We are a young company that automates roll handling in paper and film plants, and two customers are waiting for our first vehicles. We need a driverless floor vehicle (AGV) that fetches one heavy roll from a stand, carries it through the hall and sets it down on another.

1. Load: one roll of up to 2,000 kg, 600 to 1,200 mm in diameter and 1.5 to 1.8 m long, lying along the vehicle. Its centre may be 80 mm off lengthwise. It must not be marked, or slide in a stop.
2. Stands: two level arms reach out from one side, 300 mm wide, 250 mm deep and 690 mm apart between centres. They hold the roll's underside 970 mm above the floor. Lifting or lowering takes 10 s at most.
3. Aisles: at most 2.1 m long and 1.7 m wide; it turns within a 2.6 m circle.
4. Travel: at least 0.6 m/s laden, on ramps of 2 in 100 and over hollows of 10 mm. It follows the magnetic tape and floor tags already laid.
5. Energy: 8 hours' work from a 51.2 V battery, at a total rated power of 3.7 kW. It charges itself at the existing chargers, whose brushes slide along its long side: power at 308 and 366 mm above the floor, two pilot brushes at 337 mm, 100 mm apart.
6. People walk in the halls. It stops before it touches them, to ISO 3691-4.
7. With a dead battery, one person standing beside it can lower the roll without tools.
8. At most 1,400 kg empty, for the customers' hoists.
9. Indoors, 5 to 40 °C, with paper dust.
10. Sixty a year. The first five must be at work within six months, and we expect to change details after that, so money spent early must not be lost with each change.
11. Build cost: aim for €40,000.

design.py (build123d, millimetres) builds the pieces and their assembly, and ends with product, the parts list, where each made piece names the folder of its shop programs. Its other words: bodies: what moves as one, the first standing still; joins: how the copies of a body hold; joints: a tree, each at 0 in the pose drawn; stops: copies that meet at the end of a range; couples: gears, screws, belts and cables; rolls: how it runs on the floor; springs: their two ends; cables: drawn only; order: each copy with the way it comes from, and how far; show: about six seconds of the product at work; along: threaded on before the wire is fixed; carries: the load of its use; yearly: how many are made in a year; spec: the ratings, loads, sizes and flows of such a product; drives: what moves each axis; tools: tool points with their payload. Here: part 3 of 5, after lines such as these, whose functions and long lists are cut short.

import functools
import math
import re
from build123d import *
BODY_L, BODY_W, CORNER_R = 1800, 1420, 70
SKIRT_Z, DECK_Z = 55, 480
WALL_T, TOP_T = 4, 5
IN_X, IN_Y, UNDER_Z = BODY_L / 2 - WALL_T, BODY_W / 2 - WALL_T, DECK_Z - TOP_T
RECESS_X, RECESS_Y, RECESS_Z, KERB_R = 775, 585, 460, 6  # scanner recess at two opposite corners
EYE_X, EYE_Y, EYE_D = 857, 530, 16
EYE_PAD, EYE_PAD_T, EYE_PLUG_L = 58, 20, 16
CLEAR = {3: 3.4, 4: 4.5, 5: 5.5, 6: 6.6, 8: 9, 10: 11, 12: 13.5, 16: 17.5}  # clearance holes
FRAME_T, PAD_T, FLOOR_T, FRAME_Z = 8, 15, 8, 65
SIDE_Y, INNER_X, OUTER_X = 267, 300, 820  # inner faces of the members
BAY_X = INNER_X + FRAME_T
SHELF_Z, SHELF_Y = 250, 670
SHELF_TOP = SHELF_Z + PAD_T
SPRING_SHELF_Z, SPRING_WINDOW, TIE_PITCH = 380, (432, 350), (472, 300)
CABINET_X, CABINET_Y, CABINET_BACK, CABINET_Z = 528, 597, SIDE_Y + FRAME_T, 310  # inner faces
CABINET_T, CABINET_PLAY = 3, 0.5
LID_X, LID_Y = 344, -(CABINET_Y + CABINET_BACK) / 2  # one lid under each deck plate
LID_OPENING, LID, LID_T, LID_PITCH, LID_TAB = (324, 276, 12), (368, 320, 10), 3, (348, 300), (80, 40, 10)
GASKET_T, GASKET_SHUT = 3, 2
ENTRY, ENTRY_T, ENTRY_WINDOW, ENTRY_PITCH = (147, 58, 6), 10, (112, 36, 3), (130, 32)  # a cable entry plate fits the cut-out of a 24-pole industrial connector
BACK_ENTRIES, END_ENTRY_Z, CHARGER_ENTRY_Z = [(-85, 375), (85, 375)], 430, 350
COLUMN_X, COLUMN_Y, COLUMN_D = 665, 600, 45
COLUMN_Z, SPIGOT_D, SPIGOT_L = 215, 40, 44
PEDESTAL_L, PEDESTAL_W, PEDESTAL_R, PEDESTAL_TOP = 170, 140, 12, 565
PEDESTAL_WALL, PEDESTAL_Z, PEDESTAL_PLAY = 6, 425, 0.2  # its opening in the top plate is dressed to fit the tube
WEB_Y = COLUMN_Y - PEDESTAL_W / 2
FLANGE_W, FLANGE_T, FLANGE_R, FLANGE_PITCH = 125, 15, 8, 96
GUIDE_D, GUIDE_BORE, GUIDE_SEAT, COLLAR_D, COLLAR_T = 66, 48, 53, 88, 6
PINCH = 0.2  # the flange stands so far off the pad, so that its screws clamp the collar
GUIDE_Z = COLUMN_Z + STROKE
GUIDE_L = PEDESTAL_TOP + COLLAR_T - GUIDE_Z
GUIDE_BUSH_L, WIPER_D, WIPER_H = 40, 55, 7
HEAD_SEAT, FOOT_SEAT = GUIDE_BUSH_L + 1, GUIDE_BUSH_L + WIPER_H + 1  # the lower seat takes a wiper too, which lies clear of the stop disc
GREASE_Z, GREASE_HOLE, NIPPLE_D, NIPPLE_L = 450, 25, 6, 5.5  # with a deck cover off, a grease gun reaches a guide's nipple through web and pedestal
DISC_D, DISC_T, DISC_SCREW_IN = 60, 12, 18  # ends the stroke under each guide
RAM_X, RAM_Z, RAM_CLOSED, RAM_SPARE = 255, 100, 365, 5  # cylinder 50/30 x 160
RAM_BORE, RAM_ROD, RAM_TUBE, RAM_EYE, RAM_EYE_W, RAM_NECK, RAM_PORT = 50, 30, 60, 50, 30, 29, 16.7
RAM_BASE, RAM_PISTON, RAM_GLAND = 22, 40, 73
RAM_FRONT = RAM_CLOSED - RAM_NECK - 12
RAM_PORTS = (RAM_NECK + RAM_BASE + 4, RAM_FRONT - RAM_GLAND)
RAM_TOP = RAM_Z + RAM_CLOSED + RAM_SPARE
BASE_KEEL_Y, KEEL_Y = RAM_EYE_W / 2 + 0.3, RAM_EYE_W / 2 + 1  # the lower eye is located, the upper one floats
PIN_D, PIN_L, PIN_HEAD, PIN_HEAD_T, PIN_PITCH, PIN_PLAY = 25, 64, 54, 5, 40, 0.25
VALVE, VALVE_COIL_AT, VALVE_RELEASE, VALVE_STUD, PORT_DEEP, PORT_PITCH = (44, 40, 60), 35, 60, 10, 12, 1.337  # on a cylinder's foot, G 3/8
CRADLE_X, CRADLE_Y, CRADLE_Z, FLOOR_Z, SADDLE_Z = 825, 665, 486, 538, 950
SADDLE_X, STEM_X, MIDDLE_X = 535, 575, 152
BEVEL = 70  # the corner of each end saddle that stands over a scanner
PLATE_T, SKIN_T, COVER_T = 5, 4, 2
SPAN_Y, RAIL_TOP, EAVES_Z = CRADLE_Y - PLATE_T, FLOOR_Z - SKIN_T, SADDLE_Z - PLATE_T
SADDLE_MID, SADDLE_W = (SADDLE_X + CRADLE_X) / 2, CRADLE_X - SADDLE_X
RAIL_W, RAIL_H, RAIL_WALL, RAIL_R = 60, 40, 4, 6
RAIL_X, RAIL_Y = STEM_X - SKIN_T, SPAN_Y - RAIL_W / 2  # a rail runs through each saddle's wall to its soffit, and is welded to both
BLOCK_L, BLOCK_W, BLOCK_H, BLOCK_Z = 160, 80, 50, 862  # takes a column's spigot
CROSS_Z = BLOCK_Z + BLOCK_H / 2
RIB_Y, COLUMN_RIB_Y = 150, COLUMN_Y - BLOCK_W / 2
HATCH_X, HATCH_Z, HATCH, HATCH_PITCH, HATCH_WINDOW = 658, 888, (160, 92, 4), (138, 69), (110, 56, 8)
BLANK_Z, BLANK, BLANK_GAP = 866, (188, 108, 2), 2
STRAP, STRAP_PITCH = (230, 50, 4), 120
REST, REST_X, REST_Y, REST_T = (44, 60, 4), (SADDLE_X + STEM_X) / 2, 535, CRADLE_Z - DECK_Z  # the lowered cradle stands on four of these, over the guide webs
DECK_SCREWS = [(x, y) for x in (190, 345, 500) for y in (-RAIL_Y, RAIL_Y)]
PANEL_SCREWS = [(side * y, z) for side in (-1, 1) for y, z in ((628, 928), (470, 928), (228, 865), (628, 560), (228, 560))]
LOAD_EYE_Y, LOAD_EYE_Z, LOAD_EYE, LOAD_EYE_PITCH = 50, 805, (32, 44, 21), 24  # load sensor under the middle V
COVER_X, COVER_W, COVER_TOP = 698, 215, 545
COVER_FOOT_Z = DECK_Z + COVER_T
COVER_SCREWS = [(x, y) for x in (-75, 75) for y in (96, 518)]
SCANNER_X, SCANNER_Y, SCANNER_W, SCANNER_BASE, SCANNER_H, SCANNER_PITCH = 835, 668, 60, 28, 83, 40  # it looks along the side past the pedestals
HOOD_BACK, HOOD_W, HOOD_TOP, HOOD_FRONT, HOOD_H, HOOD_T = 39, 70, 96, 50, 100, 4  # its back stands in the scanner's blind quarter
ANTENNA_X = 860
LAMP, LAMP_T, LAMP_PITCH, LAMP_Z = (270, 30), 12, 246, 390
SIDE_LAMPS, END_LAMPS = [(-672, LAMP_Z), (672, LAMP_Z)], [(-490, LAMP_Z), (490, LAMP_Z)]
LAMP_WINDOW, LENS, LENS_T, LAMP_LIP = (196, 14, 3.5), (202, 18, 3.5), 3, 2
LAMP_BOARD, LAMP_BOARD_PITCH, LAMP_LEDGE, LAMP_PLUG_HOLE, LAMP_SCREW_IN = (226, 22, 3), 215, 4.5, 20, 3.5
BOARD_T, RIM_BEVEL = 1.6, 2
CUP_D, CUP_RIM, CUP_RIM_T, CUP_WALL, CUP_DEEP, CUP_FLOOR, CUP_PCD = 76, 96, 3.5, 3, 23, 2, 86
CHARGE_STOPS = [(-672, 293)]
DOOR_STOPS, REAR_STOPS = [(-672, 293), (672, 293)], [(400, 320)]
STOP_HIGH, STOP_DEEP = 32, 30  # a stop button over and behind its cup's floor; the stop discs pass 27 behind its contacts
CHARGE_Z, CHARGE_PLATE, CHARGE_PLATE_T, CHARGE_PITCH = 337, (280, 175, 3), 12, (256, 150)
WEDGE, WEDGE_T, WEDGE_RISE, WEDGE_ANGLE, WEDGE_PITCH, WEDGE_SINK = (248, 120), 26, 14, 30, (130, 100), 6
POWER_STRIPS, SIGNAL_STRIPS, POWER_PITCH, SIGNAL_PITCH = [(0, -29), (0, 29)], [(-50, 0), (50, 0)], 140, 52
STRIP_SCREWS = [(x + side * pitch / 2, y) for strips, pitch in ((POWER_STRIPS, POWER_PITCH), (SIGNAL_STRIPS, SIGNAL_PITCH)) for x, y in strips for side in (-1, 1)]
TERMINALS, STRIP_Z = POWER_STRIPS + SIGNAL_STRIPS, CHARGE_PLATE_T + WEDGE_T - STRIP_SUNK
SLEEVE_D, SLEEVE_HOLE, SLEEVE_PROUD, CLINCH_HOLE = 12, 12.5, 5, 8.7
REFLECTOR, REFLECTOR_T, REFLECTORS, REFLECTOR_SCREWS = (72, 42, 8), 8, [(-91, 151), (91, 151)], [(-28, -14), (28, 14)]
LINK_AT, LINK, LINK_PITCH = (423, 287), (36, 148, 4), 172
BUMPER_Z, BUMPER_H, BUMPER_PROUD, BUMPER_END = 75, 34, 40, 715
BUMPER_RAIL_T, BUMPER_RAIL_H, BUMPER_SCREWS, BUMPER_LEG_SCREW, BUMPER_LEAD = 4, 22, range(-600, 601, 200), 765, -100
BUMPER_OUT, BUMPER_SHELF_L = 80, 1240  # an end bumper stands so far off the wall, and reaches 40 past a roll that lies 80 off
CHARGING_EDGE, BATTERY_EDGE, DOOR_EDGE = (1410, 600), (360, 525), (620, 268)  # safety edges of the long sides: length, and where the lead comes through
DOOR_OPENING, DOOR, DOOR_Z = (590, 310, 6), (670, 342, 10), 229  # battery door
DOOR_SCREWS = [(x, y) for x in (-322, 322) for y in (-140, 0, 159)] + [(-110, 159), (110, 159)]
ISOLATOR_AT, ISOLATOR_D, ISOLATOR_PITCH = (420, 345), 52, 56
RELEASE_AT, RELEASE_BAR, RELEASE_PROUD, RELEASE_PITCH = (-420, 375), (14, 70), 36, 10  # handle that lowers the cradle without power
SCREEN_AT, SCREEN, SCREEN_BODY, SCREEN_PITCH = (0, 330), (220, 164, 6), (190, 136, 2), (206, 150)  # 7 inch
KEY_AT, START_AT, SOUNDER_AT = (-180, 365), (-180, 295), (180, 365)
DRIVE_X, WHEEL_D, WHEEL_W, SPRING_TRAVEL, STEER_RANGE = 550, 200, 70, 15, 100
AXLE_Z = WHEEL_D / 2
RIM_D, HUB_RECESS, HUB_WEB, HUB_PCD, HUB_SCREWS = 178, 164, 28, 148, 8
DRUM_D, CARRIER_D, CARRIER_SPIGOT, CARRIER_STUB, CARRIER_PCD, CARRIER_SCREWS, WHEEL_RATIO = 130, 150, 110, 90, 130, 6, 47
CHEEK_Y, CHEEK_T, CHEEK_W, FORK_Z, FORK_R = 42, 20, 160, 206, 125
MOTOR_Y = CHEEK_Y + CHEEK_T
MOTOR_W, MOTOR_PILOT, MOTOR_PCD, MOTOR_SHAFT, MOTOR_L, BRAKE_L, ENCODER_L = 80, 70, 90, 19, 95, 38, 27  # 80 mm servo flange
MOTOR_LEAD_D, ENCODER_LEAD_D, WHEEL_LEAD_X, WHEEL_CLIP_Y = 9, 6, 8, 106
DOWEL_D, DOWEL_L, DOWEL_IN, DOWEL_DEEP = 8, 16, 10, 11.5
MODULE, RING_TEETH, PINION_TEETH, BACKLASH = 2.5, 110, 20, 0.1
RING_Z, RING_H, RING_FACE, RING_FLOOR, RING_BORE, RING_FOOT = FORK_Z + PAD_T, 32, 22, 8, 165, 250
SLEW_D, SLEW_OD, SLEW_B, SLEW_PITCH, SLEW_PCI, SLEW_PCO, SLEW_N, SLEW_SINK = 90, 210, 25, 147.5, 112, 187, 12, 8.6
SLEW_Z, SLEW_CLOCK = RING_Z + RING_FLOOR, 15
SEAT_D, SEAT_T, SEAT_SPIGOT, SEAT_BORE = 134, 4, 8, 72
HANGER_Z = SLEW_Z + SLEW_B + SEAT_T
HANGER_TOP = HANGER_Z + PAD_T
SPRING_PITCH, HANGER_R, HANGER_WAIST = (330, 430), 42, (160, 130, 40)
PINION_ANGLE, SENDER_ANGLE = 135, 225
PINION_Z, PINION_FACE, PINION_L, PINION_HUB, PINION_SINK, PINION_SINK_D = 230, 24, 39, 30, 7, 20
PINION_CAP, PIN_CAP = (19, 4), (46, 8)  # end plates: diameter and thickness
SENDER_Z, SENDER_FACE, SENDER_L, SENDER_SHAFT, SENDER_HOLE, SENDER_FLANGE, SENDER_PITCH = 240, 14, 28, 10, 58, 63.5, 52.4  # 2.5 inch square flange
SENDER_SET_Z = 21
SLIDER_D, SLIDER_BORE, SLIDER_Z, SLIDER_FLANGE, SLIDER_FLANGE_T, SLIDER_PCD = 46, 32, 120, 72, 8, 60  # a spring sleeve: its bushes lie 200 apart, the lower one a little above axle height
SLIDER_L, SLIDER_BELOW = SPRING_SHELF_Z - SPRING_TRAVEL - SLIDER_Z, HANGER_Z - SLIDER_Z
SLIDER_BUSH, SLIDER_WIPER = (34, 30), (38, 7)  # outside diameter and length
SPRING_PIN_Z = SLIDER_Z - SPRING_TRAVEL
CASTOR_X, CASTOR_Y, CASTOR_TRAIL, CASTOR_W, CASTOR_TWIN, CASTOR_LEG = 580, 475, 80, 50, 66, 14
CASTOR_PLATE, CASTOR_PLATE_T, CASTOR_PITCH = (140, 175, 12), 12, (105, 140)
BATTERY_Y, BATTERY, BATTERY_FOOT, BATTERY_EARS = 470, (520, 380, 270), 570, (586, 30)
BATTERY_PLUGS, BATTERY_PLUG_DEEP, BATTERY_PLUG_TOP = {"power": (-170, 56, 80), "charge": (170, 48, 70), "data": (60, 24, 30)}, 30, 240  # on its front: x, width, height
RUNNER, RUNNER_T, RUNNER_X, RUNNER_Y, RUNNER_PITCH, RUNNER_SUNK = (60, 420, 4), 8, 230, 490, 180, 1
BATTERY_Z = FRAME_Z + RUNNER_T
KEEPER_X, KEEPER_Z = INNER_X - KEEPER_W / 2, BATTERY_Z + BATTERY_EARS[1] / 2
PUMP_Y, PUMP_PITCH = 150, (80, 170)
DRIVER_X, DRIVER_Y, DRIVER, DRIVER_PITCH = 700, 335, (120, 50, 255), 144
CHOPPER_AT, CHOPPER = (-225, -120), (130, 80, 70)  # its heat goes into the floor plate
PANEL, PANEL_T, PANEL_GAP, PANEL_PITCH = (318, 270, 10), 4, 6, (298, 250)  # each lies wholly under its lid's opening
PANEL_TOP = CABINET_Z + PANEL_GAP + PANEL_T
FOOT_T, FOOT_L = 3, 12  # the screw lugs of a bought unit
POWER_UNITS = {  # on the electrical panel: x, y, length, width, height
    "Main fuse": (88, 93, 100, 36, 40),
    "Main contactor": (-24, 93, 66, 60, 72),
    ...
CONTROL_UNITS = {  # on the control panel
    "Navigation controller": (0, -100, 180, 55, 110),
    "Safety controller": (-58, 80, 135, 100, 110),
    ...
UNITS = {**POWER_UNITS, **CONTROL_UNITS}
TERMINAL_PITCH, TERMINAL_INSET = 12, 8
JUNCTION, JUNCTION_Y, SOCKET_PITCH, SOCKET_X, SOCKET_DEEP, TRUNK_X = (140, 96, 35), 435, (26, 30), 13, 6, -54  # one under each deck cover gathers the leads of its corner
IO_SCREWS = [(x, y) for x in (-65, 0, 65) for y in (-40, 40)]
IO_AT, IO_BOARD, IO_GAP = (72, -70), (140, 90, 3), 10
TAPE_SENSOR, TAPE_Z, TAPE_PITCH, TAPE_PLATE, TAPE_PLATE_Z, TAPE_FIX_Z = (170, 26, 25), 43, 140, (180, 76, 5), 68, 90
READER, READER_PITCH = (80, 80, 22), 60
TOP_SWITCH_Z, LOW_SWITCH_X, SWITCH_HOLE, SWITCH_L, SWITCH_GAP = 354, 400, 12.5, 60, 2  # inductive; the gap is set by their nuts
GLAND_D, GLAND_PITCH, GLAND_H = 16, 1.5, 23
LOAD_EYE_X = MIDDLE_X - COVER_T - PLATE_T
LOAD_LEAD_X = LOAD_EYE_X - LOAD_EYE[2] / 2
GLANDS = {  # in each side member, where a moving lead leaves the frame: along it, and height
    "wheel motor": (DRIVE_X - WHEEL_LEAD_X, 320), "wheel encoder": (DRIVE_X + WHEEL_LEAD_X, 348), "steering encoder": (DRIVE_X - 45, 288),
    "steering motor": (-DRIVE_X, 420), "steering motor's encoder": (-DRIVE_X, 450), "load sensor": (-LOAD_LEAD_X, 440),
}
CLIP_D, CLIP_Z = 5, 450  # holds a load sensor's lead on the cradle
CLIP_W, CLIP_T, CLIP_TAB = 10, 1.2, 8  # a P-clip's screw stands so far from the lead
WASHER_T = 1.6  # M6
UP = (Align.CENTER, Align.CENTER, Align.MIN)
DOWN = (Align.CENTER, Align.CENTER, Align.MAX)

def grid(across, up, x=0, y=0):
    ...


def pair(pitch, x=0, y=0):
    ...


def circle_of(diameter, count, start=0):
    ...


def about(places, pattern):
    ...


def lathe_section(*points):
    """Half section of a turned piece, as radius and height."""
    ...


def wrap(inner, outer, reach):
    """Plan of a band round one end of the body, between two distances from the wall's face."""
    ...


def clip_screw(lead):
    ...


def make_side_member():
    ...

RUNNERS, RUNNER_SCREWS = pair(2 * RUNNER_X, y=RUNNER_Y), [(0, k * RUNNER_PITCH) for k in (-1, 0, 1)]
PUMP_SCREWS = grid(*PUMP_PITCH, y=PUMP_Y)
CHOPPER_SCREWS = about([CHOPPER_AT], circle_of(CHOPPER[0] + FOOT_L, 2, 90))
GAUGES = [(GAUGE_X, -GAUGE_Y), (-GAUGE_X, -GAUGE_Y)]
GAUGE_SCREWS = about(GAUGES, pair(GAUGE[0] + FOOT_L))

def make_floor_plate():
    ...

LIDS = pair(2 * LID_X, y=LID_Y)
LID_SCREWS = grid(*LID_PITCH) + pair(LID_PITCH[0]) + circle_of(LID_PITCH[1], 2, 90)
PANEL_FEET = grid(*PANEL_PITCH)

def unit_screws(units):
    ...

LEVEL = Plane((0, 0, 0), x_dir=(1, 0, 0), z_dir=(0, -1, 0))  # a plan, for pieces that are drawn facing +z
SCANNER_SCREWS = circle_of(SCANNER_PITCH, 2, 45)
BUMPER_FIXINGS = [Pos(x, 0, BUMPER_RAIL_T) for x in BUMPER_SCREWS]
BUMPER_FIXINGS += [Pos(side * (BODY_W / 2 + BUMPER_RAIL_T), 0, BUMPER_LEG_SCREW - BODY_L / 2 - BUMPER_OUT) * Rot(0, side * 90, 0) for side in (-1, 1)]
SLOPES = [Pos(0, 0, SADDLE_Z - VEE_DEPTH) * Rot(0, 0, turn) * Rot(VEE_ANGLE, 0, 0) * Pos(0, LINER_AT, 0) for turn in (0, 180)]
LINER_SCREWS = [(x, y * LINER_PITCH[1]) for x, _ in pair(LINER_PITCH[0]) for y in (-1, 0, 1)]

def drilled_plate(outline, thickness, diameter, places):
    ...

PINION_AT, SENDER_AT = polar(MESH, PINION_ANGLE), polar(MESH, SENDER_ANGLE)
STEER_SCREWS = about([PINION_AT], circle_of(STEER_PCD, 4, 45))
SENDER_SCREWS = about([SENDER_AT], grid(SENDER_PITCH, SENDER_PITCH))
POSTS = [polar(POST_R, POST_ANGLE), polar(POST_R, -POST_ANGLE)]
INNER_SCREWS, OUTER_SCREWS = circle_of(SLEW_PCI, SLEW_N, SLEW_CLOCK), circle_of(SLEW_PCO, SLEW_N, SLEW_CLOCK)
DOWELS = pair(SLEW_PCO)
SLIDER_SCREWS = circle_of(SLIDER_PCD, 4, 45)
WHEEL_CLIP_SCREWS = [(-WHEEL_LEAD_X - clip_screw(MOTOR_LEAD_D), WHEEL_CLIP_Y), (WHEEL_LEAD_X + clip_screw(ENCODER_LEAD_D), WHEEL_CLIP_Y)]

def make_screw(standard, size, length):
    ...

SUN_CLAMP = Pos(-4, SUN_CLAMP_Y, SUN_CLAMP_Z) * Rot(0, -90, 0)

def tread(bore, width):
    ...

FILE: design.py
RACE_Z = SHELF_Z - CASTOR_PLATE_T


def make_castor_plate():
    with BuildPart() as plate:
        with BuildSketch(Plane.XY.offset(RACE_Z)):
            RectangleRounded(*CASTOR_PLATE)
            with GridLocations(*CASTOR_PITCH, 2, 2):
                Circle(CLEAR[12] / 2, mode=Mode.SUBTRACT)
        extrude(amount=CASTOR_PLATE_T)
        revolve(lathe_section((0, RACE_Z), (0, RACE_Z - 22), (40, RACE_Z - 22), (40, RACE_Z - 14), (30, RACE_Z - 14), (30, RACE_Z - 6), (56, RACE_Z - 6), (56, RACE_Z)), Axis.Z)  # kingpin and upper race
    return plate.part


def make_castor_fork():
    crown, axle, end = RACE_Z - 24, 24.94 / 2, CASTOR_TWIN - CASTOR_LEG / 2
    with BuildPart() as fork:
        with BuildSketch(Plane.XZ):  # one leg, between the wheels
            with Locations((-CASTOR_TRAIL, AXLE_Z)):
                Circle(32)
            with Locations((0, crown - 4)):
                Rectangle(108, 8)
            make_hull()
        extrude(amount=CASTOR_LEG / 2, both=True)
        revolve(lathe_section((0, crown), (0, crown - 8), (56, crown - 8), (56, RACE_Z - 6.05), (30.1, RACE_Z - 6.05), (30.1, RACE_Z - 13.9), (40.1, RACE_Z - 13.9), (40.1, crown)), Axis.Z)
        with Locations(*(Pos(-CASTOR_TRAIL, 0, AXLE_Z) * Rot(turn, 0, 0) for turn in (90, -90))):
            Cylinder(axle, end, align=UP)
            with Locations((0, 0, end)):
                Cylinder(16, 3, align=UP)  # end washer
    return fork.part


def make_castor_wheel():
    rim, half, hub = RIM_D / 2, CASTOR_W / 2, (CASTOR_TWIN - CASTOR_LEG) / 2 - 0.2
    upper = [(rim + 2, 8), (rim, 8), (rim, half), (rim - 7, half), (rim - 7, 4), (31, 4), (31, hub), (12.5, hub)]
    with BuildPart() as wheel:
        revolve(lathe_section(*upper, *((r, -z) for r, z in upper[::-1])), Axis.Z)
    return wheel.part


def make_castor_tyre():
    with BuildPart() as tyre:
        add(tread(RIM_D, CASTOR_W))
        Cylinder(RIM_D / 2 + 2, 16, mode=Mode.SUBTRACT)  # cast round the rim's ridge
    return tyre.part


def ram_eye(x, way):
    with BuildPart() as eye:
        with BuildSketch(Plane.XZ):
            with Locations((x, 0)):
                Circle(RAM_EYE / 2)
                with Locations((way * RAM_NECK / 2, 0)):
                    Rectangle(RAM_NECK, 0.8 * RAM_EYE)
                Circle(PIN_D / 2 + 0.05, mode=Mode.SUBTRACT)
        extrude(amount=RAM_EYE_W / 2, both=True)
    return eye.part


def make_cylinder_barrel():
    with BuildPart() as barrel:
        with BuildSketch():
            Polygon((RAM_NECK, 0), (RAM_NECK + RAM_BASE, 0), (RAM_NECK + RAM_BASE, RAM_BORE / 2), (RAM_PORTS[1], RAM_BORE / 2), (RAM_PORTS[1], RAM_ROD / 2 + 0.05), (RAM_FRONT, RAM_ROD / 2 + 0.05),
                    (RAM_FRONT, RAM_TUBE / 2 - 2), (RAM_FRONT - 2, RAM_TUBE / 2), (RAM_NECK + 2, RAM_TUBE / 2), (RAM_NECK, RAM_TUBE / 2 - 2), align=None)
        revolve(axis=Axis.X)
        with Locations(*((x, 0, RAM_TUBE / 2 + 10) for x in RAM_PORTS)):  # G 3/8
            Cylinder(RAM_PORT / 2 + 4, 14, align=DOWN)
            Cylinder(RAM_PORT / 2, PORT_DEEP, align=DOWN, mode=Mode.SUBTRACT)
        add(ram_eye(0, 1))
    return barrel.part


def make_cylinder_rod():
    tail, neck = RAM_NECK + RAM_BASE, RAM_CLOSED - RAM_NECK
    with BuildPart() as ram:
        with BuildSketch():
            Polygon((tail, 0), (neck, 0), (neck, RAM_ROD / 2), (tail + RAM_PISTON, RAM_ROD / 2), (tail + RAM_PISTON, RAM_BORE / 2 - 0.05), (tail, RAM_BORE / 2 - 0.05), align=None)
        revolve(axis=Axis.X)
        add(ram_eye(RAM_CLOSED, -1))
    return ram.part


PUMP_AXIS, PUMP_FOOT = 90, 8


def make_power_unit():
    with BuildPart() as unit:
        add(drilled_plate((PUMP_PITCH[0] + 30, PUMP_PITCH[1] + 26, 6), PUMP_FOOT, CLEAR[8], grid(*PUMP_PITCH)))
        Box(90, 130, PUMP_AXIS + 65, align=UP)  # gear pump and valve block
        with BuildSketch(Plane.XY.offset(PUMP_AXIS)):
            Polygon((-205, 0), (235, 0), (235, 60), (220, 75), (45, 75), (45, 40), (-45, 40), (-45, 57), (-195, 57), (-205, 47), align=None)  # motor at -x, tank at +x
        revolve(axis=Axis((0, 0, PUMP_AXIS), (1, 0, 0)))
        with Locations((0, 30, PUMP_AXIS + 65), (170, 0, PUMP_AXIS + 60)):
            Cylinder(18, 45, align=UP)  # reversing valve's coil, filler cap
        with Locations((-120, 0, PUMP_AXIS + 50)):
            Box(60, 50, 50, align=UP)  # starting contactor
    return unit.part


def boxed_unit(length, width, high, screw=4, lug=FOOT_L):
    """A bought case with a screw lug at each end."""
    with BuildPart() as unit:
        with BuildSketch():
            RectangleRounded(length, width, 3)
        extrude(amount=high)
        chamfer(unit.edges().group_by(Axis.Z)[-1], 1.5)
        add(drilled_plate((length + 2 * lug, min(width, 40), 3), FOOT_T, CLEAR[screw], pair(length + lug)))
    return unit.part


def make_holding_valve():
    with BuildPart() as valve:
        Box(*VALVE, align=UP)
        Cylinder(RAM_PORT / 2, VALVE_STUD, align=DOWN)  # hollow screw, G 3/8
        with Locations(Pos(VALVE[0] / 2, 0, VALVE_COIL_AT) * Rot(0, 90, 0)):
            Cylinder(17, 45, align=UP)  # coil
            Cylinder(7, VALVE_RELEASE, align=UP)  # release, which takes a pull cable's nipple and sheath
    return valve.part


# ======== Bought: electrics


def make_battery():  # its ears, handle and plugs face the door
    front = Plane.XZ.offset(-BATTERY[1] / 2)
    with BuildPart() as battery:
        Box(*BATTERY, align=UP)
        fillet(battery.edges().filter_by(Axis.Z), 8)
        Box(BATTERY_FOOT, BATTERY[1], FOOT_T, align=UP)  # runs under the keepers
        with BuildSketch(front):
            with Locations((0, BATTERY_EARS[1] / 2)):
                Rectangle(*BATTERY_EARS)
                with Locations(*pair(2 * KEEPER_X)):
                    Circle(CLEAR[8] / 2, mode=Mode.SUBTRACT)
        extrude(amount=-FOOT_T)
        with BuildSketch(Plane.XY.offset(100)):  # handle
            with Locations((0, BATTERY[1] / 2)):
                RectangleRounded(170, 84, 18)
                RectangleRounded(150, 64, 8, mode=Mode.SUBTRACT)
        extrude(amount=20)
        with BuildSketch(front):
            for x, width, high in BATTERY_PLUGS.values():
                with Locations((x, BATTERY_PLUG_TOP - high / 2)):
                    RectangleRounded(width, high, 3)
        extrude(amount=-BATTERY_PLUG_DEEP)
    return battery.part


def make_servo_driver():
    length, width, high = DRIVER
    with BuildPart() as driver:
        add(boxed_unit(*DRIVER, 6, DRIVER_PITCH - length))
        with Locations((0, width / 2, 20)), GridLocations(10, 0, 10, 1):
            Box(6, 24, high, align=UP, mode=Mode.SUBTRACT)  # heat sink
    return driver.part


def make_panel_unit(name):
    _, _, length, width, high = UNITS[name]
    with BuildPart() as unit:
        add(boxed_unit(length, width, high))
        with Locations((0, 0, high)), GridLocations(TERMINAL_PITCH, width - 2 * TERMINAL_INSET, length // 16, 2):
            Box(7, 7, 10, mode=Mode.SUBTRACT)  # terminals
    return unit.part


def make_junction_box():
    with BuildPart() as box:
        add(boxed_unit(*JUNCTION))
        with Locations((SOCKET_X, 0, JUNCTION[2])), GridLocations(*SOCKET_PITCH, 4, 3):
            Hole(12 / 2, SOCKET_DEEP)  # M12 sockets
        with Locations((TRUNK_X, 0, JUNCTION[2])):
            Cylinder(11, GLAND_H, align=UP)  # the trunk's gland
    return box.part


def make_scanner_base():
    with BuildPart() as base:
        with BuildSketch():
            RectangleRounded(SCANNER_W, SCANNER_W, 5)
        extrude(amount=SCANNER_BASE)
        with Locations(*SCANNER_SCREWS):
            Hole(4 / 2, 10)
        with Locations((SCANNER_W / 2, 0, SCANNER_BASE / 2)):
            Box(2, 44, 12, mode=Mode.SUBTRACT)  # status window
    return base.part


def make_scanner_head():
    with BuildPart() as head:
        revolve(lathe_section((0, SCANNER_BASE), (29, SCANNER_BASE), (29, SCANNER_BASE + 12), (27, SCANNER_BASE + 14), (23.5, SCANNER_H - 10), (25, SCANNER_H - 9), (25, SCANNER_H - 2), (23, SCANNER_H), (0, SCANNER_H)), Axis.Z)
    return head.part


def make_stop_button_body():
    with BuildPart() as body:
        revolve(lathe_section((0, -13), (11, -13), (11, 0), (14.75, 0), (14.75, 6), (13.75, 7), (9.15, 7), (9.15, 1), (0, 1)), Axis.Z)
    return body.part


def make_stop_button_head():
    with BuildPart() as head:
        with Locations((0, 0, STOP_HIGH)):
            Cylinder(20, 19, align=DOWN)
        fillet(head.edges().group_by(Axis.Z)[-1], 9.5)
        with Locations((0, 0, 6.2)):
            Cylinder(9, 10, align=UP)
    return head.part


def make_stop_button_nut():
    with BuildPart() as nut:
        with BuildSketch(Plane.XY.offset(-CUP_FLOOR)):
            Circle(29 / 2)
            with PolarLocations(29 / 2, 12):
                Circle(1.45, mode=Mode.SUBTRACT)
            Circle(22 / 2, mode=Mode.SUBTRACT)
        extrude(amount=-6)
    return nut.part


def make_stop_button_contacts():
    with BuildPart() as contacts:
        with Locations((0, 0, -13)):
            Box(29.5, 29.5, 3, align=DOWN)
        with Locations((0, 0, -STOP_DEEP)), GridLocations(10, 0, 2, 1):
            Box(9.7, 38, 14, align=UP)
    return contacts.part


def make_panel_barrel():  # 22 mm key switch, push button, sounder or pull handle
    with BuildPart() as barrel:
        revolve(lathe_section((0, -38), (9.5, -38), (9.5, -16), (11, -16), (11, 0), (14.75, 0), (14.75, 3), (12.75, 5), (9.55, 5), (9.55, -2), (0, -2)), Axis.Z)
    return barrel.part


def make_panel_face(key=False):
    with BuildPart() as face:
        with Locations((0, 0, -2)):
            Cylinder(9.5, 7.5, align=UP)
        if key:
            with BuildSketch(Plane.XZ):
                with Locations((0, 19)):
                    RectangleRounded(18, 30, 6)
            extrude(amount=1.2, both=True)
    return face.part


def make_release_handle():
    thick, length = RELEASE_BAR
    with BuildPart() as handle:
        with Locations((0, 0, RELEASE_PROUD - thick / 2)):
            Cylinder(thick / 2, length, rotation=(0, 90, 0))
        fillet(handle.edges().filter_by(GeomType.CIRCLE), 4)
        Cylinder(4, RELEASE_PROUD - thick / 2, align=UP)
        add(make_panel_face())
    return handle.part


def make_screen():
    with BuildPart() as screen:
        add(drilled_plate(SCREEN, 6, CLEAR[4], grid(*SCREEN_PITCH)))
        with BuildSketch():
            RectangleRounded(*SCREEN_BODY)
        extrude(amount=-34)
        with Locations((0, 0, 6)):
            Box(155, 88, 2, mode=Mode.SUBTRACT)
    return screen.part


def make_isolator():
    with BuildPart() as isolator:
        add(drilled_plate((72, 72, 6), 4, CLEAR[4], grid(ISOLATOR_PITCH, ISOLATOR_PITCH)))
        Cylinder(ISOLATOR_D / 2, 50, align=DOWN)
        revolve(lathe_section((0, 4), (0, -14.1), (10.1, -14.1), (10.1, -7.9), (6.1, -7.9), (6.1, 4)), Axis.Z, mode=Mode.SUBTRACT)
    return isolator.part


def make_isolator_knob():
    with BuildPart() as knob:
        with BuildSketch(Plane.XY.offset(4)):
            Circle(24)
        extrude(amount=6)
        with BuildSketch(Plane.XY.offset(4)):
            SlotOverall(46, 12, rotation=90)
        extrude(amount=22)
        revolve(lathe_section((0, 4), (0, -14), (10, -14), (10, -8), (6, -8), (6, 4)), Axis.Z)  # spindle
    return knob.part


def make_reflector_frame():
    with BuildPart() as frame:
        add(drilled_plate(REFLECTOR, REFLECTOR_T - 2, CLEAR[3], REFLECTOR_SCREWS))
    return frame.part


def make_reflector_face():
    with BuildPart() as face:
        with BuildSketch(Plane.XY.offset(REFLECTOR_T - 2)):
            RectangleRounded(REFLECTOR[0] - 5, REFLECTOR[1] - 5, REFLECTOR[2] - 2)
            with Locations(*(((x + math.copysign(5, x)), y + math.copysign(5, y)) for x, y in REFLECTOR_SCREWS)):
                RectangleRounded(19, 19, 4, mode=Mode.SUBTRACT)
        extrude(amount=2)
    return face.part


def make_docking_link():
    with BuildPart() as link:
        with BuildSketch():
            RectangleRounded(*LINK)
        extrude(amount=WALL_T + 2)
        extrude(link.faces().sort_by(Axis.Z)[0], 18)
        with Locations((0, 0, -FOOT_T)):
            add(drilled_plate((LINK[0] + 6, LINK_PITCH + 18, 4), FOOT_T, CLEAR[5], circle_of(LINK_PITCH, 2, 90)))
    return link.part


def make_safety_edge():
    reach = BODY_L / 2 + BUMPER_OUT - BUMPER_END
    with BuildPart() as edge:
        extrude(LEVEL * wrap(0, BUMPER_PROUD, reach), BUMPER_H / 2, both=True)
        rims = [e for end in (0, -1) for e in edge.edges().group_by(Axis.Y)[end]]
        fillet([e for e in rims if (e @ 0.5).Z > BUMPER_PROUD - 0.1 or abs((e @ 0.5).X) > BODY_W / 2 + BUMPER_PROUD - 0.1 or e.geom_type == GeomType.CIRCLE and e.radius > CORNER_R + 1], 14)
        extrude(LEVEL * wrap(-1, BUMPER_RAIL_T, reach - 9), BUMPER_RAIL_H / 2 + 0.2, both=True, mode=Mode.SUBTRACT)
    return edge.part


def side_edge(length):
    with BuildPart() as edge:
        Box(length, BUMPER_H, BUMPER_PROUD, align=UP)
        fillet(edge.edges().filter_by(Axis.X).group_by(Axis.Z)[-1], 14)
    return edge.part


def sensor_block(size, screw, places, depth=None):
    with BuildPart() as sensor:
        Box(*size, align=UP)
        chamfer(sensor.edges().filter_by(Axis.Z), 2)
        with Locations(*places):
            Hole(screw / 2, depth)
    return sensor.part


def make_antenna():
    with BuildPart() as antenna:
        Cylinder(25, 24, align=UP)
        fillet(antenna.edges().group_by(Axis.Z)[-1], 10)
        Cylinder(12 / 2, 16, align=DOWN)
    return antenna.part


# ======== Where each copy stands

HERE, HALF, OVER = Location(), Rot(0, 0, 180), Rot(180, 0, 0)
ENDS = (HERE, HALF)  # the vehicle repeats after half a turn
QUARTERS = ((1, 1), (1, -1), (-1, -1), (-1, 1))
ALONG, ACROSS = Location(Plane.XZ), Location(Plane.YZ)  # upright plates: z to -y, z to +x
CHARGE_FACE, REAR_FACE = Pos(0, -BODY_W / 2) * ALONG, Pos(BODY_L / 2, 0) * ACROSS
DOOR_FACE, FRONT_FACE = HALF * CHARGE_FACE, HALF * REAR_FACE
CRADLE_SIDES = [end * Pos(0, -CRADLE_Y) * ALONG for end in ENDS]  # on their outer faces


def on(frames, points=((0, 0),), z=0, turn=HERE):
    """Places at points of each frame's plane, z along its normal."""
    return [frame * Pos(x, y, z) * turn for frame in frames for x, y in points]


def then(frames, *moves):
    return [frame * move for frame in frames for move in moves]


def level_corners(z, thickness):
    return then(ENDS, Pos(0, 0, z), Pos(0, 0, z + thickness) * OVER)


def upright_pair(y, thickness):
    return [Pos(0, y + thickness) * ALONG, Pos(0, -y) * ALONG]


def corners(x, y, z=0):
    return [Pos(i * x, j * y, z) for i, j in QUARTERS]


SIDE_MEMBERS = then(ENDS[::-1], Pos(0, -SIDE_Y) * ALONG)

CLIPS = then(ENDS[::-1], Pos(-LOAD_LEAD_X, -KEEL_Y - PAD_T, CLIP_Z) * ALONG)
COLUMNS = corners(COLUMN_X, COLUMN_Y)
COLUMN_TOPS = [place * Rot(0, 0, 90 - 90 * j) for place, (_, j) in zip(COLUMNS, QUARTERS)]
COVERS = [Pos(i * COVER_X, 0) * Rot(0, 0, 90 - 90 * j) for i, j in QUARTERS]
SCANNERS = then(ENDS, Pos(SCANNER_X, SCANNER_Y, RECESS_Z) * Rot(0, 0, 45))
LAMPS = on([CHARGE_FACE, DOOR_FACE], SIDE_LAMPS) + on([FRONT_FACE, REAR_FACE], END_LAMPS)
CUPS = on([CHARGE_FACE], CHARGE_STOPS) + on([DOOR_FACE], DOOR_STOPS) + on([REAR_FACE], REAR_STOPS)
STOP_BUTTONS = on(CUPS, z=-CUP_DEEP)
CHARGER = [CHARGE_FACE * Pos(0, CHARGE_Z)]
BUMPERS = on([REAR_FACE, FRONT_FACE], [(0, BUMPER_Z)], BUMPER_OUT)
PANEL_DEVICES = on([REAR_FACE], [KEY_AT, START_AT, SOUNDER_AT])
RELEASE = on([DOOR_FACE], [RELEASE_AT])
SADDLES = then(ENDS, Pos(SADDLE_MID, 0))
MIDDLE_FACES = then(ENDS, Pos(MIDDLE_X, 0) * ACROSS)
BLANKS = on(CRADLE_SIDES, [(0, BLANK_Z)])
HATCHES = on(CRADLE_SIDES, pair(2 * HATCH_X, y=HATCH_Z))
LOAD_EYES = on(then(ENDS, Pos(LOAD_EYE_X, 0) * ACROSS), [(LOAD_EYE_Y, LOAD_EYE_Z - 10)], turn=Rot(0, 180, 0))
RAMS = then(ENDS, Pos(RAM_X, 0, RAM_Z) * Rot(0, -90, 0))
RAM_PINS = [end * Pos(RAM_X, -y - PAD_T, z) * ALONG for y, z in ((BASE_KEEL_Y, RAM_Z), (KEEL_Y, RAM_TOP)) for end in ENDS]
KEEPERS = [Pos(x, BATTERY_Y + BATTERY[1] / 2, KEEPER_Z) * Rot(-90, 0, 0) for x, _ in pair(2 * KEEPER_X)]
UNIT_AXES = then(ENDS, Pos(DRIVE_X, 0))
AXLES = then(UNIT_AXES, Location(Plane((0, 0, AXLE_Z), x_dir=(-1, 0, 0), z_dir=(0, 1, 0))))  # z toward the motor
MOTORS = on(AXLES, z=MOTOR_Y)
SPRING_PINS = on(UNIT_AXES, grid(*SPRING_PITCH))
SLIDER_ENDS = then(SPRING_PINS, Pos(0, 0, SLIDER_Z) * OVER, Pos(0, 0, SLIDER_Z + SLIDER_L))  # z points out of the sleeve


def meshing(angle):
    """How far a pinion at that angle on the ring is turned, so that its teeth lie in the ring's gaps."""
    return Rot(0, 0, angle + 180 + 180 / PINION_TEETH + angle * RING_TEETH / PINION_TEETH)


PINIONS, SENDERS = on(UNIT_AXES, [PINION_AT], turn=meshing(PINION_ANGLE)), on(UNIT_AXES, [SENDER_AT], turn=meshing(SENDER_ANGLE))
STEER_MOTORS = on(UNIT_AXES, [PINION_AT], HANGER_TOP)
CASTORS = corners(CASTOR_X, CASTOR_Y)
CASTOR_AXLES = then(CASTORS, *(Pos(-CASTOR_TRAIL, side * CASTOR_TWIN / 2, AXLE_Z) * ALONG for side in (-1, 1)))
DRIVERS = [Pos(i * DRIVER_X, j * DRIVER_Y, SHELF_TOP) * Rot(0, 0, 90 - 90 * j) for i, j in QUARTERS]
TAPE_PLATES = then(ENDS, Pos(OUTER_X + FRAME_T, 0) * ACROSS)
SWITCH_NOSE = COLUMN_Y - DISC_D / 2 - SWITCH_GAP
TOP_SWITCHES = then(ENDS, Pos(COLUMN_X, 0, TOP_SWITCH_Z) * Rot(-90, 0, 0))
LOW_SWITCHES = then(ENDS, Pos(LOW_SWITCH_X, RAIL_Y))
WEBS = then(ENDS, *upright_pair(WEB_Y - FRAME_T, FRAME_T))
PANELS = on([HERE], LIDS, PANEL_TOP)  # on their top faces
ENTRIES = [  # z points out of the cabinet: two in its back, one in each end, one behind the charging block
    *(Pos(x, -SIDE_Y, z) * HALF * ALONG for x, z in BACK_ENTRIES),
    *(Pos(0, LID_Y, END_ENTRY_Z) * end * Pos(CABINET_X + CABINET_T, 0) * ACROSS for end in ENDS),
    Pos(0, -CABINET_Y - CABINET_T, CHARGER_ENTRY_Z) * ALONG,
]

PLACES = {
    "Floor plate": [Pos(0, 0, FRAME_Z - FLOOR_T)],
    "Side member": SIDE_MEMBERS,
    "Inner cross member": [Pos(x, 0) * ACROSS for x in (INNER_X, -BAY_X)],
    "Outer cross member": then(ENDS, Pos(OUTER_X, 0) * ACROSS),
    "Base keel": upright_pair(BASE_KEEL_Y, PAD_T),
    "Castor shelf": level_corners(SHELF_Z, PAD_T),
    "Spring shelf": on(UNIT_AXES, z=SPRING_SHELF_Z),
    "Battery keeper": KEEPERS,
    "Guide web": WEBS[::3],
    "Cabinet web": WEBS[1:3],
    "Cabinet tray": [HERE],
    "Cabinet end": [Pos(x, 0) * ACROSS for x in (CABINET_X, -CABINET_X - CABINET_T)],
    "Pedestal": on(COLUMN_TOPS, z=PEDESTAL_Z),
    "Pedestal pad": on(COLUMNS, z=PEDESTAL_TOP - PAD_T),
    "Lifting pad": corners(EYE_X, EYE_Y, UNDER_Z - EYE_PAD_T),
    "Top plate": [Pos(0, 0, UNDER_Z)],
    "Rest pad": corners(REST_X, REST_Y, DECK_Z),
    "Scanner shelf": then(ENDS, Pos(SCANNER_X, SCANNER_Y, RECESS_Z - TOP_T)),
    "Recess kerb": then(ENDS, Pos(RECESS_X, RECESS_Y, RECESS_Z)),
    "Charging wall": [CHARGE_FACE],
    "Battery wall": [DOOR_FACE],
    "Front wall": [FRONT_FACE],
    "Rear wall": [REAR_FACE],
    "Battery door": on([DOOR_FACE], [(0, DOOR_Z)]),
    "Deck cover": COVERS,
    "Cover cheek": then(COVERS, Pos(-COVER_W / 2, 0) * ACROSS, Pos(COVER_W / 2 - COVER_T, 0) * ACROSS),
    "Scanner hood": SCANNERS,
    "Scanner base": on(SCANNERS, z=HOOD_T),
    "Scanner head": on(SCANNERS, z=HOOD_T),
    "Eye bolt": then(ENDS, Pos(EYE_X, -EYE_Y, DECK_Z) * Rot(0, 0, 90)),
    "Eye plug": then(ENDS, Pos(EYE_X, EYE_Y, DECK_Z)),
    "Antenna": [Pos(ANTENNA_X, 0, DECK_Z)],
    "Bumper rail": BUMPERS,
    "Safety edge": BUMPERS,
    "Bumper shelf": on([REAR_FACE, FRONT_FACE], [(0, BUMPER_Z)]),
    "Charging edge": on([CHARGE_FACE], [(0, BUMPER_Z)]),
    "Battery edge": on([DOOR_FACE], pair(2 * BATTERY_EDGE[1], y=BUMPER_Z)),
    "Door edge": on([DOOR_FACE], [(0, BUMPER_Z)], COVER_T),
    "Lamp housing": LAMPS,
    "Lamp lens": on(LAMPS, z=LAMP_T - LAMP_LIP - LENS_T),
    "Lamp board": on(LAMPS, z=LAMP_LEDGE - BOARD_T),
    "Button cup": CUPS,
    "Stop button body": STOP_BUTTONS,
    "Stop button head": STOP_BUTTONS,
    "Stop button contacts": STOP_BUTTONS,
    "Stop button nut": STOP_BUTTONS,
    "Charge plate": CHARGER,
    "Charge wedge": on(CHARGER, z=CHARGE_PLATE_T),
    "Power strip": on(CHARGER, POWER_STRIPS, STRIP_Z),
    "Signal strip": on(CHARGER, SIGNAL_STRIPS, STRIP_Z),
    "Charge plate washer": on(CHARGER, grid(*CHARGE_PITCH), CHARGE_PLATE_T),
    "Terminal sleeve": on(CHARGER, TERMINALS, -SLEEVE_PROUD),
    "Clinch nut": on(CHARGER, grid(*CHARGE_PITCH), -WALL_T, OVER),
    "Strip washer": on(CHARGER, STRIP_SCREWS, turn=OVER),
    "Terminal washer": on(CHARGER, TERMINALS, -SLEEVE_PROUD, OVER),
    "Reflector frame": on([CHARGE_FACE], REFLECTORS),
    "Reflector face": on([CHARGE_FACE], REFLECTORS),
    "Docking link": on([CHARGE_FACE], [LINK_AT], -WALL_T),
    "Link stud": on([CHARGE_FACE], about([LINK_AT], circle_of(LINK_PITCH, 2, 90)), turn=OVER),
    "Link nut": on([CHARGE_FACE], about([LINK_AT], circle_of(LINK_PITCH, 2, 90)), -WALL_T - FOOT_T, OVER),
    "Touch screen": on([REAR_FACE], [SCREEN_AT]),
    "Key switch": PANEL_DEVICES[:1],
    "Key switch lock": PANEL_DEVICES[:1],
    "Start button": PANEL_DEVICES[1:2],
    "Start button cap": PANEL_DEVICES[1:2],
    "Sounder": PANEL_DEVICES[2:],
    "Release guide": RELEASE,
    "Release handle": RELEASE,
    "Panel nut": on(PANEL_DEVICES + RELEASE, z=-WALL_T, turn=OVER),
    "Isolator": on([DOOR_FACE], [ISOLATOR_AT]),
    "Isolator knob": on([DOOR_FACE], [ISOLATOR_AT]),
    # cradle
    "Cradle side": on(CRADLE_SIDES, z=-PLATE_T),
    "Cradle rail": [Pos(0, side * RAIL_Y, RAIL_TOP - RAIL_H / 2) for side in (1, -1)],
    "Cradle keel": upright_pair(KEEL_Y, PAD_T),
    "Saddle wall": then(ENDS, Pos(SADDLE_X, 0) * ACROSS),
    "Saddle front": then(ENDS, Pos(CRADLE_X - SKIN_T, 0) * ACROSS),
    "Saddle soffit": list(ENDS),
    "Saddle corner": then(ENDS, Pos(CRADLE_X, CRADLE_Y - BEVEL) * Rot(0, 0, 45) * ACROSS),
    "Saddle rib": then(ENDS, *upright_pair(RIB_Y, PLATE_T)),
    "Column rib": then(ENDS, *upright_pair(COLUMN_RIB_Y - PLATE_T, PLATE_T)),
    "Column block": then(ENDS, *(Pos(COLUMN_X, side * COLUMN_Y, CROSS_Z) for side in (1, -1))),
    "Saddle top": SADDLES,
    "Liner plate": then(SADDLES, *SLOPES),
    "Saddle liner": on(then(SADDLES, *SLOPES), z=COVER_T),
    "Middle rib": on(MIDDLE_FACES, z=-COVER_T - PLATE_T),
    "Middle top": [HERE],
    "Middle panel": on(MIDDLE_FACES, z=-COVER_T),
    "Deck plate": on(ENDS, z=RAIL_TOP),
    "Access cover": HATCHES,
    "Blanking plate": on(BLANKS, z=-PLATE_T),
    "Blank strap": on(BLANKS, z=-PLATE_T - SKIN_T),
    "Blank stud": on(BLANKS, pair(STRAP_PITCH), turn=OVER),
    "Blank nut": on(BLANKS, pair(STRAP_PITCH), -PLATE_T - SKIN_T, OVER),
    "Load sensor": LOAD_EYES,
    # lift
    "Column": on(COLUMN_TOPS, z=COLUMN_Z),
    "Stop disc": on(COLUMNS, z=COLUMN_Z, turn=OVER),
    "Guide housing": on(COLUMN_TOPS, z=GUIDE_Z),
    "Guide bush": then(COLUMNS, Pos(0, 0, GUIDE_Z + FOOT_SEAT) * OVER, Pos(0, 0, GUIDE_Z + GUIDE_L - HEAD_SEAT)),
    "Foot wiper": on(COLUMNS, z=GUIDE_Z + FOOT_SEAT - GUIDE_BUSH_L, turn=OVER),
    "Grease nipple": then(COLUMN_TOPS, Pos(0, -GUIDE_D / 2, GREASE_Z) * ALONG),
    "Guide flange": on(COLUMNS, z=PEDESTAL_TOP + PINCH),
    "Wiper": on(COLUMNS, z=GUIDE_Z + GUIDE_L),
    "Cylinder barrel": RAMS,
    "Cylinder rod": then(RAMS, Pos(RAM_SPARE, 0)),
    "Cylinder pin": RAM_PINS,
    "Power unit": [Pos(0, PUMP_Y, FRAME_Z)],
    "Holding valve": on(RAMS, [(RAM_PORTS[0], 0)], RAM_TUBE / 2 + 10),
    "Height sensor": on([HERE], GAUGES, FRAME_Z),
    "Limit switch": on(TOP_SWITCHES, z=SWITCH_NOSE - SWITCH_L) + on(LOW_SWITCHES, z=RAIL_TOP - RAIL_H - SWITCH_GAP - SWITCH_L),
    "Switch nut": then(TOP_SWITCHES, Pos(0, 0, WEB_Y), Pos(0, 0, WEB_Y - FRAME_T) * OVER) + then(LOW_SWITCHES, Pos(0, 0, DECK_Z), Pos(0, 0, UNDER_Z) * OVER),
    "Antenna nut": [Pos(ANTENNA_X, 0, UNDER_Z) * OVER],
    # drive units
    "Spring pin": on(SPRING_PINS, z=SPRING_PIN_Z),
    "Pin cap": on(SPRING_PINS, z=SPRING_PIN_Z, turn=OVER),
    "Suspension spring": on(SPRING_PINS, z=HANGER_TOP),
    "Spring sleeve": on(SPRING_PINS, z=SLIDER_Z),
    "Spring bush": on(SLIDER_ENDS, z=-SLIDER_WIPER[1] - SLIDER_BUSH[1]),
    "Sleeve wiper": on(SLIDER_ENDS, z=-SLIDER_WIPER[1]),
    "Suspension plate": on(UNIT_AXES, z=HANGER_Z),
    "Bearing seat": on(UNIT_AXES, z=HANGER_Z - SEAT_T),
    "Slewing inner ring": on(UNIT_AXES, z=SLEW_Z),
    "Slewing outer ring": on(UNIT_AXES, z=SLEW_Z),
    "Ring gear": on(UNIT_AXES, z=RING_Z),
    "Gear dowel": on(UNIT_AXES, DOWELS, RING_Z - DOWEL_IN),
    "Stop post": on(UNIT_AXES, POSTS, HANGER_Z),
    "Steering gearbox": STEER_MOTORS,
    "Steering motor": STEER_MOTORS,
    "Steering shaft": on(PINIONS, z=HANGER_TOP),
    "Pinion": on(PINIONS, z=PINION_Z),
    "Pinion cap": on(PINIONS, z=PINION_Z + PINION_SINK, turn=OVER),
    "Steering encoder": on(UNIT_AXES, [SENDER_AT], HANGER_TOP),
    "Encoder shaft": on(SENDERS, z=HANGER_TOP),
    "Encoder gear": on(SENDERS, z=SENDER_Z),
    "Encoder set screw": then(SENDERS, Pos(SENDER_SHAFT / 2 - 1 + 10, 0, SENDER_Z + SENDER_SET_Z) * Rot(0, 90, 0)),
    "Fork top": on(UNIT_AXES, z=FORK_Z),
    "Fork cheek": on(AXLES, z=CHEEK_Y),
    "Fork gusset": then(UNIT_AXES, *(Pos(x, MOTOR_Y, FORK_Z) * ACROSS for x in (3 - CHEEK_W / 2, CHEEK_W / 2 - 3 - FRAME_T))),
    "Motor lead clip": on(UNIT_AXES, [(-WHEEL_LEAD_X, WHEEL_CLIP_Y)], FORK_Z, HALF * OVER),
    "Encoder lead clip": on(UNIT_AXES, [(WHEEL_LEAD_X, WHEEL_CLIP_Y)], FORK_Z, OVER),
    "Reducer carrier": AXLES,
    "Reducer drum": AXLES,
    "Reducer sun": AXLES,
    "Wheel motor stator": MOTORS,
    "Wheel motor rotor": MOTORS,
    "Wheel motor brake": MOTORS,
    "Wheel motor encoder": MOTORS,
    "Wheel hub": AXLES,
    "Tyre": AXLES,
    "Castor plate": CASTORS,
    "Castor fork": CASTORS,
    "Castor wheel": CASTOR_AXLES,
    "Castor tyre": CASTOR_AXLES,
    # electrics
    "Battery runner": on([HERE], RUNNERS, FRAME_Z),
    "Battery": [Pos(0, BATTERY_Y, BATTERY_Z)],
    "Servo driver": DRIVERS,
    "Braking chopper": [Pos(*CHOPPER_AT, FRAME_Z) * Rot(0, 0, 90)],
    "Panel spacer": on(PANELS, PANEL_FEET, -PANEL_T - PANEL_GAP),
    "Electrical panel": on(PANELS[:1], z=-PANEL_T),
    "Control panel": on(PANELS[1:], z=-PANEL_T),
    **{name: [panel * Pos(x, y)] for panel, units in zip(PANELS, (POWER_UNITS, CONTROL_UNITS)) for name, (x, y, *_) in units.items()},
    "Board standoff": on(PANELS[:1], about([IO_AT], IO_SCREWS)),
    "IO board": on(PANELS[:1], [IO_AT], IO_GAP),
    "Cabinet lid": on([HERE], LIDS, DECK_Z + GASKET_SHUT),
    "Lid gasket": on([HERE], LIDS, DECK_Z + GASKET_SHUT - GASKET_T),
    "Cable entry": ENTRIES,
    "Cable gland": on(SIDE_MEMBERS, GLANDS.values(), turn=OVER),
    "Cable clip": CLIPS,
    "Junction box": [Pos(i * COVER_X, j * JUNCTION_Y, SHELF_TOP) * Rot(0, 0, 90 - 90 * i) for i, j in QUARTERS],
    "Tape sensor plate": TAPE_PLATES,
    "Tape sensor": on(TAPE_PLATES, [(0, TAPE_Z)], FRAME_T),
    "Tag reader": [Pos(0, 0, FRAME_Z - FLOOR_T) * OVER],
}

# Screws in the drive units, castors and lift are set with medium threadlocker.
SCREWS = {  # standard, size, length, places
    "Door screw": ("ISO7380", 4, 6, on(PLACES["Battery door"], DOOR_SCREWS, COVER_T)),
    "Cover screw": ("ISO7380", 5, 8, on(COVERS, COVER_SCREWS, COVER_FOOT_Z)),
    "Scanner screw": ("ISO4762", 4, 16, on(SCANNERS, SCANNER_SCREWS, -TOP_T, OVER)),
    "Rail screw": ("ISO10642", 4, 8, then(BUMPERS, *BUMPER_FIXINGS)),
    "Lamp screw": ("ISO7380", 4, 16, on(LAMPS, pair(LAMP_PITCH), LAMP_T)),
    "Lamp board screw": ("ISO7380", 3, 5, on(PLACES["Lamp board"], pair(LAMP_BOARD_PITCH), turn=OVER)),
    "Cup screw": ("ISO10642", 3, 8, on(CUPS, circle_of(CUP_PCD, 3, 90), CUP_RIM_T)),
    "Charge plate screw": ("ISO7380", 6, 25, on(PLACES["Charge plate washer"], z=WASHER_T)),
    "Wedge screw": ("ISO4762", 5, 30, on(PLACES["Charge wedge"], grid(*WEDGE_PITCH), WEDGE_T - WEDGE_SINK)),
    "Strip screw": ("ISO4762", 6, 35, on(PLACES["Strip washer"], z=WASHER_T)),
    "Terminal screw": ("ISO4762", 6, 40, on(PLACES["Terminal washer"], z=WASHER_T)),
    "Reflector screw": ("ISO7380", 3, 10, on(PLACES["Reflector frame"], REFLECTOR_SCREWS, REFLECTOR_T - 2)),
    "Screen screw": ("ISO7380", 4, 10, on(PLACES["Touch screen"], grid(*SCREEN_PITCH), 6)),
    "Isolator screw": ("ISO7380", 4, 8, on(PLACES["Isolator"], grid(ISOLATOR_PITCH, ISOLATOR_PITCH), 4)),
    "Liner screw": ("ISO7380", 5, 8, on(PLACES["Liner plate"], LINER_SCREWS, COVER_T)),
    "Middle panel screw": ("ISO7380", 5, 8, on(MIDDLE_FACES, PANEL_SCREWS)),
    "Deck screw": ("ISO10642", 4, 10, on(ENDS, DECK_SCREWS, FLOOR_Z)),
    "Access screw": ("ISO7380", 5, 8, on(HATCHES, grid(*HATCH_PITCH), COVER_T)),
    "Load sensor screw": ("ISO4762", 3, 25, on(LOAD_EYES, pair(LOAD_EYE_PITCH), LOAD_EYE[2])),
    "Column screw": ("ISO4762", 10, 45, then(COLUMN_TOPS, Pos(0, BLOCK_W / 2, CROSS_Z) * Rot(-90, 0, 0))),
    "Disc screw": ("ISO4762", 12, 30, on(PLACES["Stop disc"], z=DISC_T)),
    "Flange screw": ("ISO4762", 10, 30, on(PLACES["Guide flange"], grid(FLANGE_PITCH, FLANGE_PITCH), FLANGE_T)),
    "Keeper screw": ("ISO4762", 6, 16, on(RAM_PINS, pair(PIN_PITCH), PIN_HEAD_T)),
    "Pump screw": ("ISO4762", 8, 16, on([HERE], PUMP_SCREWS, FRAME_Z + PUMP_FOOT)),
    "Runner screw": ("ISO10642", 5, 12, on(PLACES["Battery runner"], RUNNER_SCREWS, RUNNER_T - RUNNER_SUNK)),
    "Battery screw": ("ISO4762", 8, 20, on(KEEPERS, z=FOOT_T)),
    "Height sensor screw": ("ISO4762", 4, 8, on([HERE], GAUGE_SCREWS, FRAME_Z + FOOT_T)),
    "Seat screw": ("ISO4762", 16, 40, on(SPRING_PINS, z=SPRING_SHELF_Z + PAD_T)),
    "Pin screw": ("ISO4762", 12, 30, on(PLACES["Pin cap"], z=PIN_CAP[1])),
    "Sleeve screw": ("ISO4762", 6, 20, on(SPRING_PINS, SLIDER_SCREWS, HANGER_Z - SLIDER_FLANGE_T, OVER)),
    "Lead clip screw": ("ISO7380", 4, 10, on(UNIT_AXES, WHEEL_CLIP_SCREWS, FORK_Z - 2 * CLIP_T, OVER)),
    "Inner ring screw": ("ISO4762", 8, 35, on(UNIT_AXES, INNER_SCREWS, HANGER_TOP)),
    "Outer ring screw": ("ISO4762", 8, 35, on(UNIT_AXES, OUTER_SCREWS, SLEW_Z + SLEW_B - SLEW_SINK)),
    "Post screw": ("ISO4762", 12, 30, on(UNIT_AXES, POSTS, HANGER_TOP)),
    "Gearbox screw": ("ISO4762", 5, 20, on(UNIT_AXES, STEER_SCREWS, HANGER_TOP + 8)),
    "Pinion screw": ("ISO4762", 5, 16, on(PLACES["Pinion cap"], z=PINION_CAP[1])),
    "Encoder screw": ("ISO4762", 5, 16, on(UNIT_AXES, SENDER_SCREWS, HANGER_TOP + 6)),
    "Carrier screw": ("ISO4762", 8, 30, on(MOTORS, circle_of(CARRIER_PCD, CARRIER_SCREWS))),
    "Clamp screw": ("ISO4762", 4, 12, then(AXLES, SUN_CLAMP)),
    "Motor screw": ("ISO4762", 6, 20, on(MOTORS, circle_of(MOTOR_PCD, 4, 45), 8)),
    "Hub screw": ("ISO4762", 8, 40, on(AXLES, circle_of(HUB_PCD, HUB_SCREWS), -HUB_WEB / 2, OVER)),
    "Castor screw": ("ISO4762", 12, 25, on(CASTORS, grid(*CASTOR_PITCH), RACE_Z, OVER)),
    "Driver screw": ("ISO4762", 6, 16, on(DRIVERS, pair(DRIVER_PITCH), FOOT_T)),
    "Chopper screw": ("ISO4762", 5, 10, on([HERE], CHOPPER_SCREWS, FRAME_Z + FOOT_T)),
    "Panel screw": ("ISO4762", 5, 16, on(PANELS, PANEL_FEET)),
    "Unit screw": ("ISO4762", 4, 8, on(PANELS[:1], unit_screws(POWER_UNITS), FOOT_T) + on(PANELS[1:], unit_screws(CONTROL_UNITS), FOOT_T)),
    "Lid screw": ("ISO7380", 5, 10, on(PLACES["Cabinet lid"], LID_SCREWS, LID_T)),
    "Entry screw": ("ISO4762", 4, 16, on(ENTRIES, grid(*ENTRY_PITCH), ENTRY_T)),
    "Standoff screw": ("ISO4762", 3, 8, on(PLACES["Board standoff"], z=-PANEL_T, turn=OVER)),
    "Board screw": ("ISO4762", 3, 6, on(PLACES["IO board"], IO_SCREWS, BOARD_T)),
    "Clip screw": ("ISO7380", 4, 10, on(CLIPS, [(clip_screw(CLIP_D), 0)], 2 * CLIP_T)),
    "Junction screw": ("ISO4762", 4, 10, on(PLACES["Junction box"], pair(JUNCTION[0] + FOOT_L), FOOT_T)),
    "Tape plate screw": ("ISO4762", 5, 16, on(TAPE_PLATES, pair(TAPE_PITCH, y=TAPE_FIX_Z), -FRAME_T, OVER)),
    "Tape sensor screw": ("ISO4762", 4, 16, on(TAPE_PLATES, pair(TAPE_PITCH, y=TAPE_Z), turn=OVER)),
    "Reader screw": ("ISO4762", 4, 30, on(PLACES["Tag reader"], pair(READER_PITCH), READER[2])),
}
PLACES.update({name: places for name, (*_, places) in SCREWS.items()})


def placed(name, piece):
    return [place * piece for place in PLACES[name]]


def screws(name):
    return placed(name, make_screw(*SCREWS[name][:3]))


if __name__ == "__main__":
    assembly = Compound(children=[
        *placed("Floor plate", make_floor_plate()),  # Floor plate
        *placed("Side member", make_side_member()),  # Side member
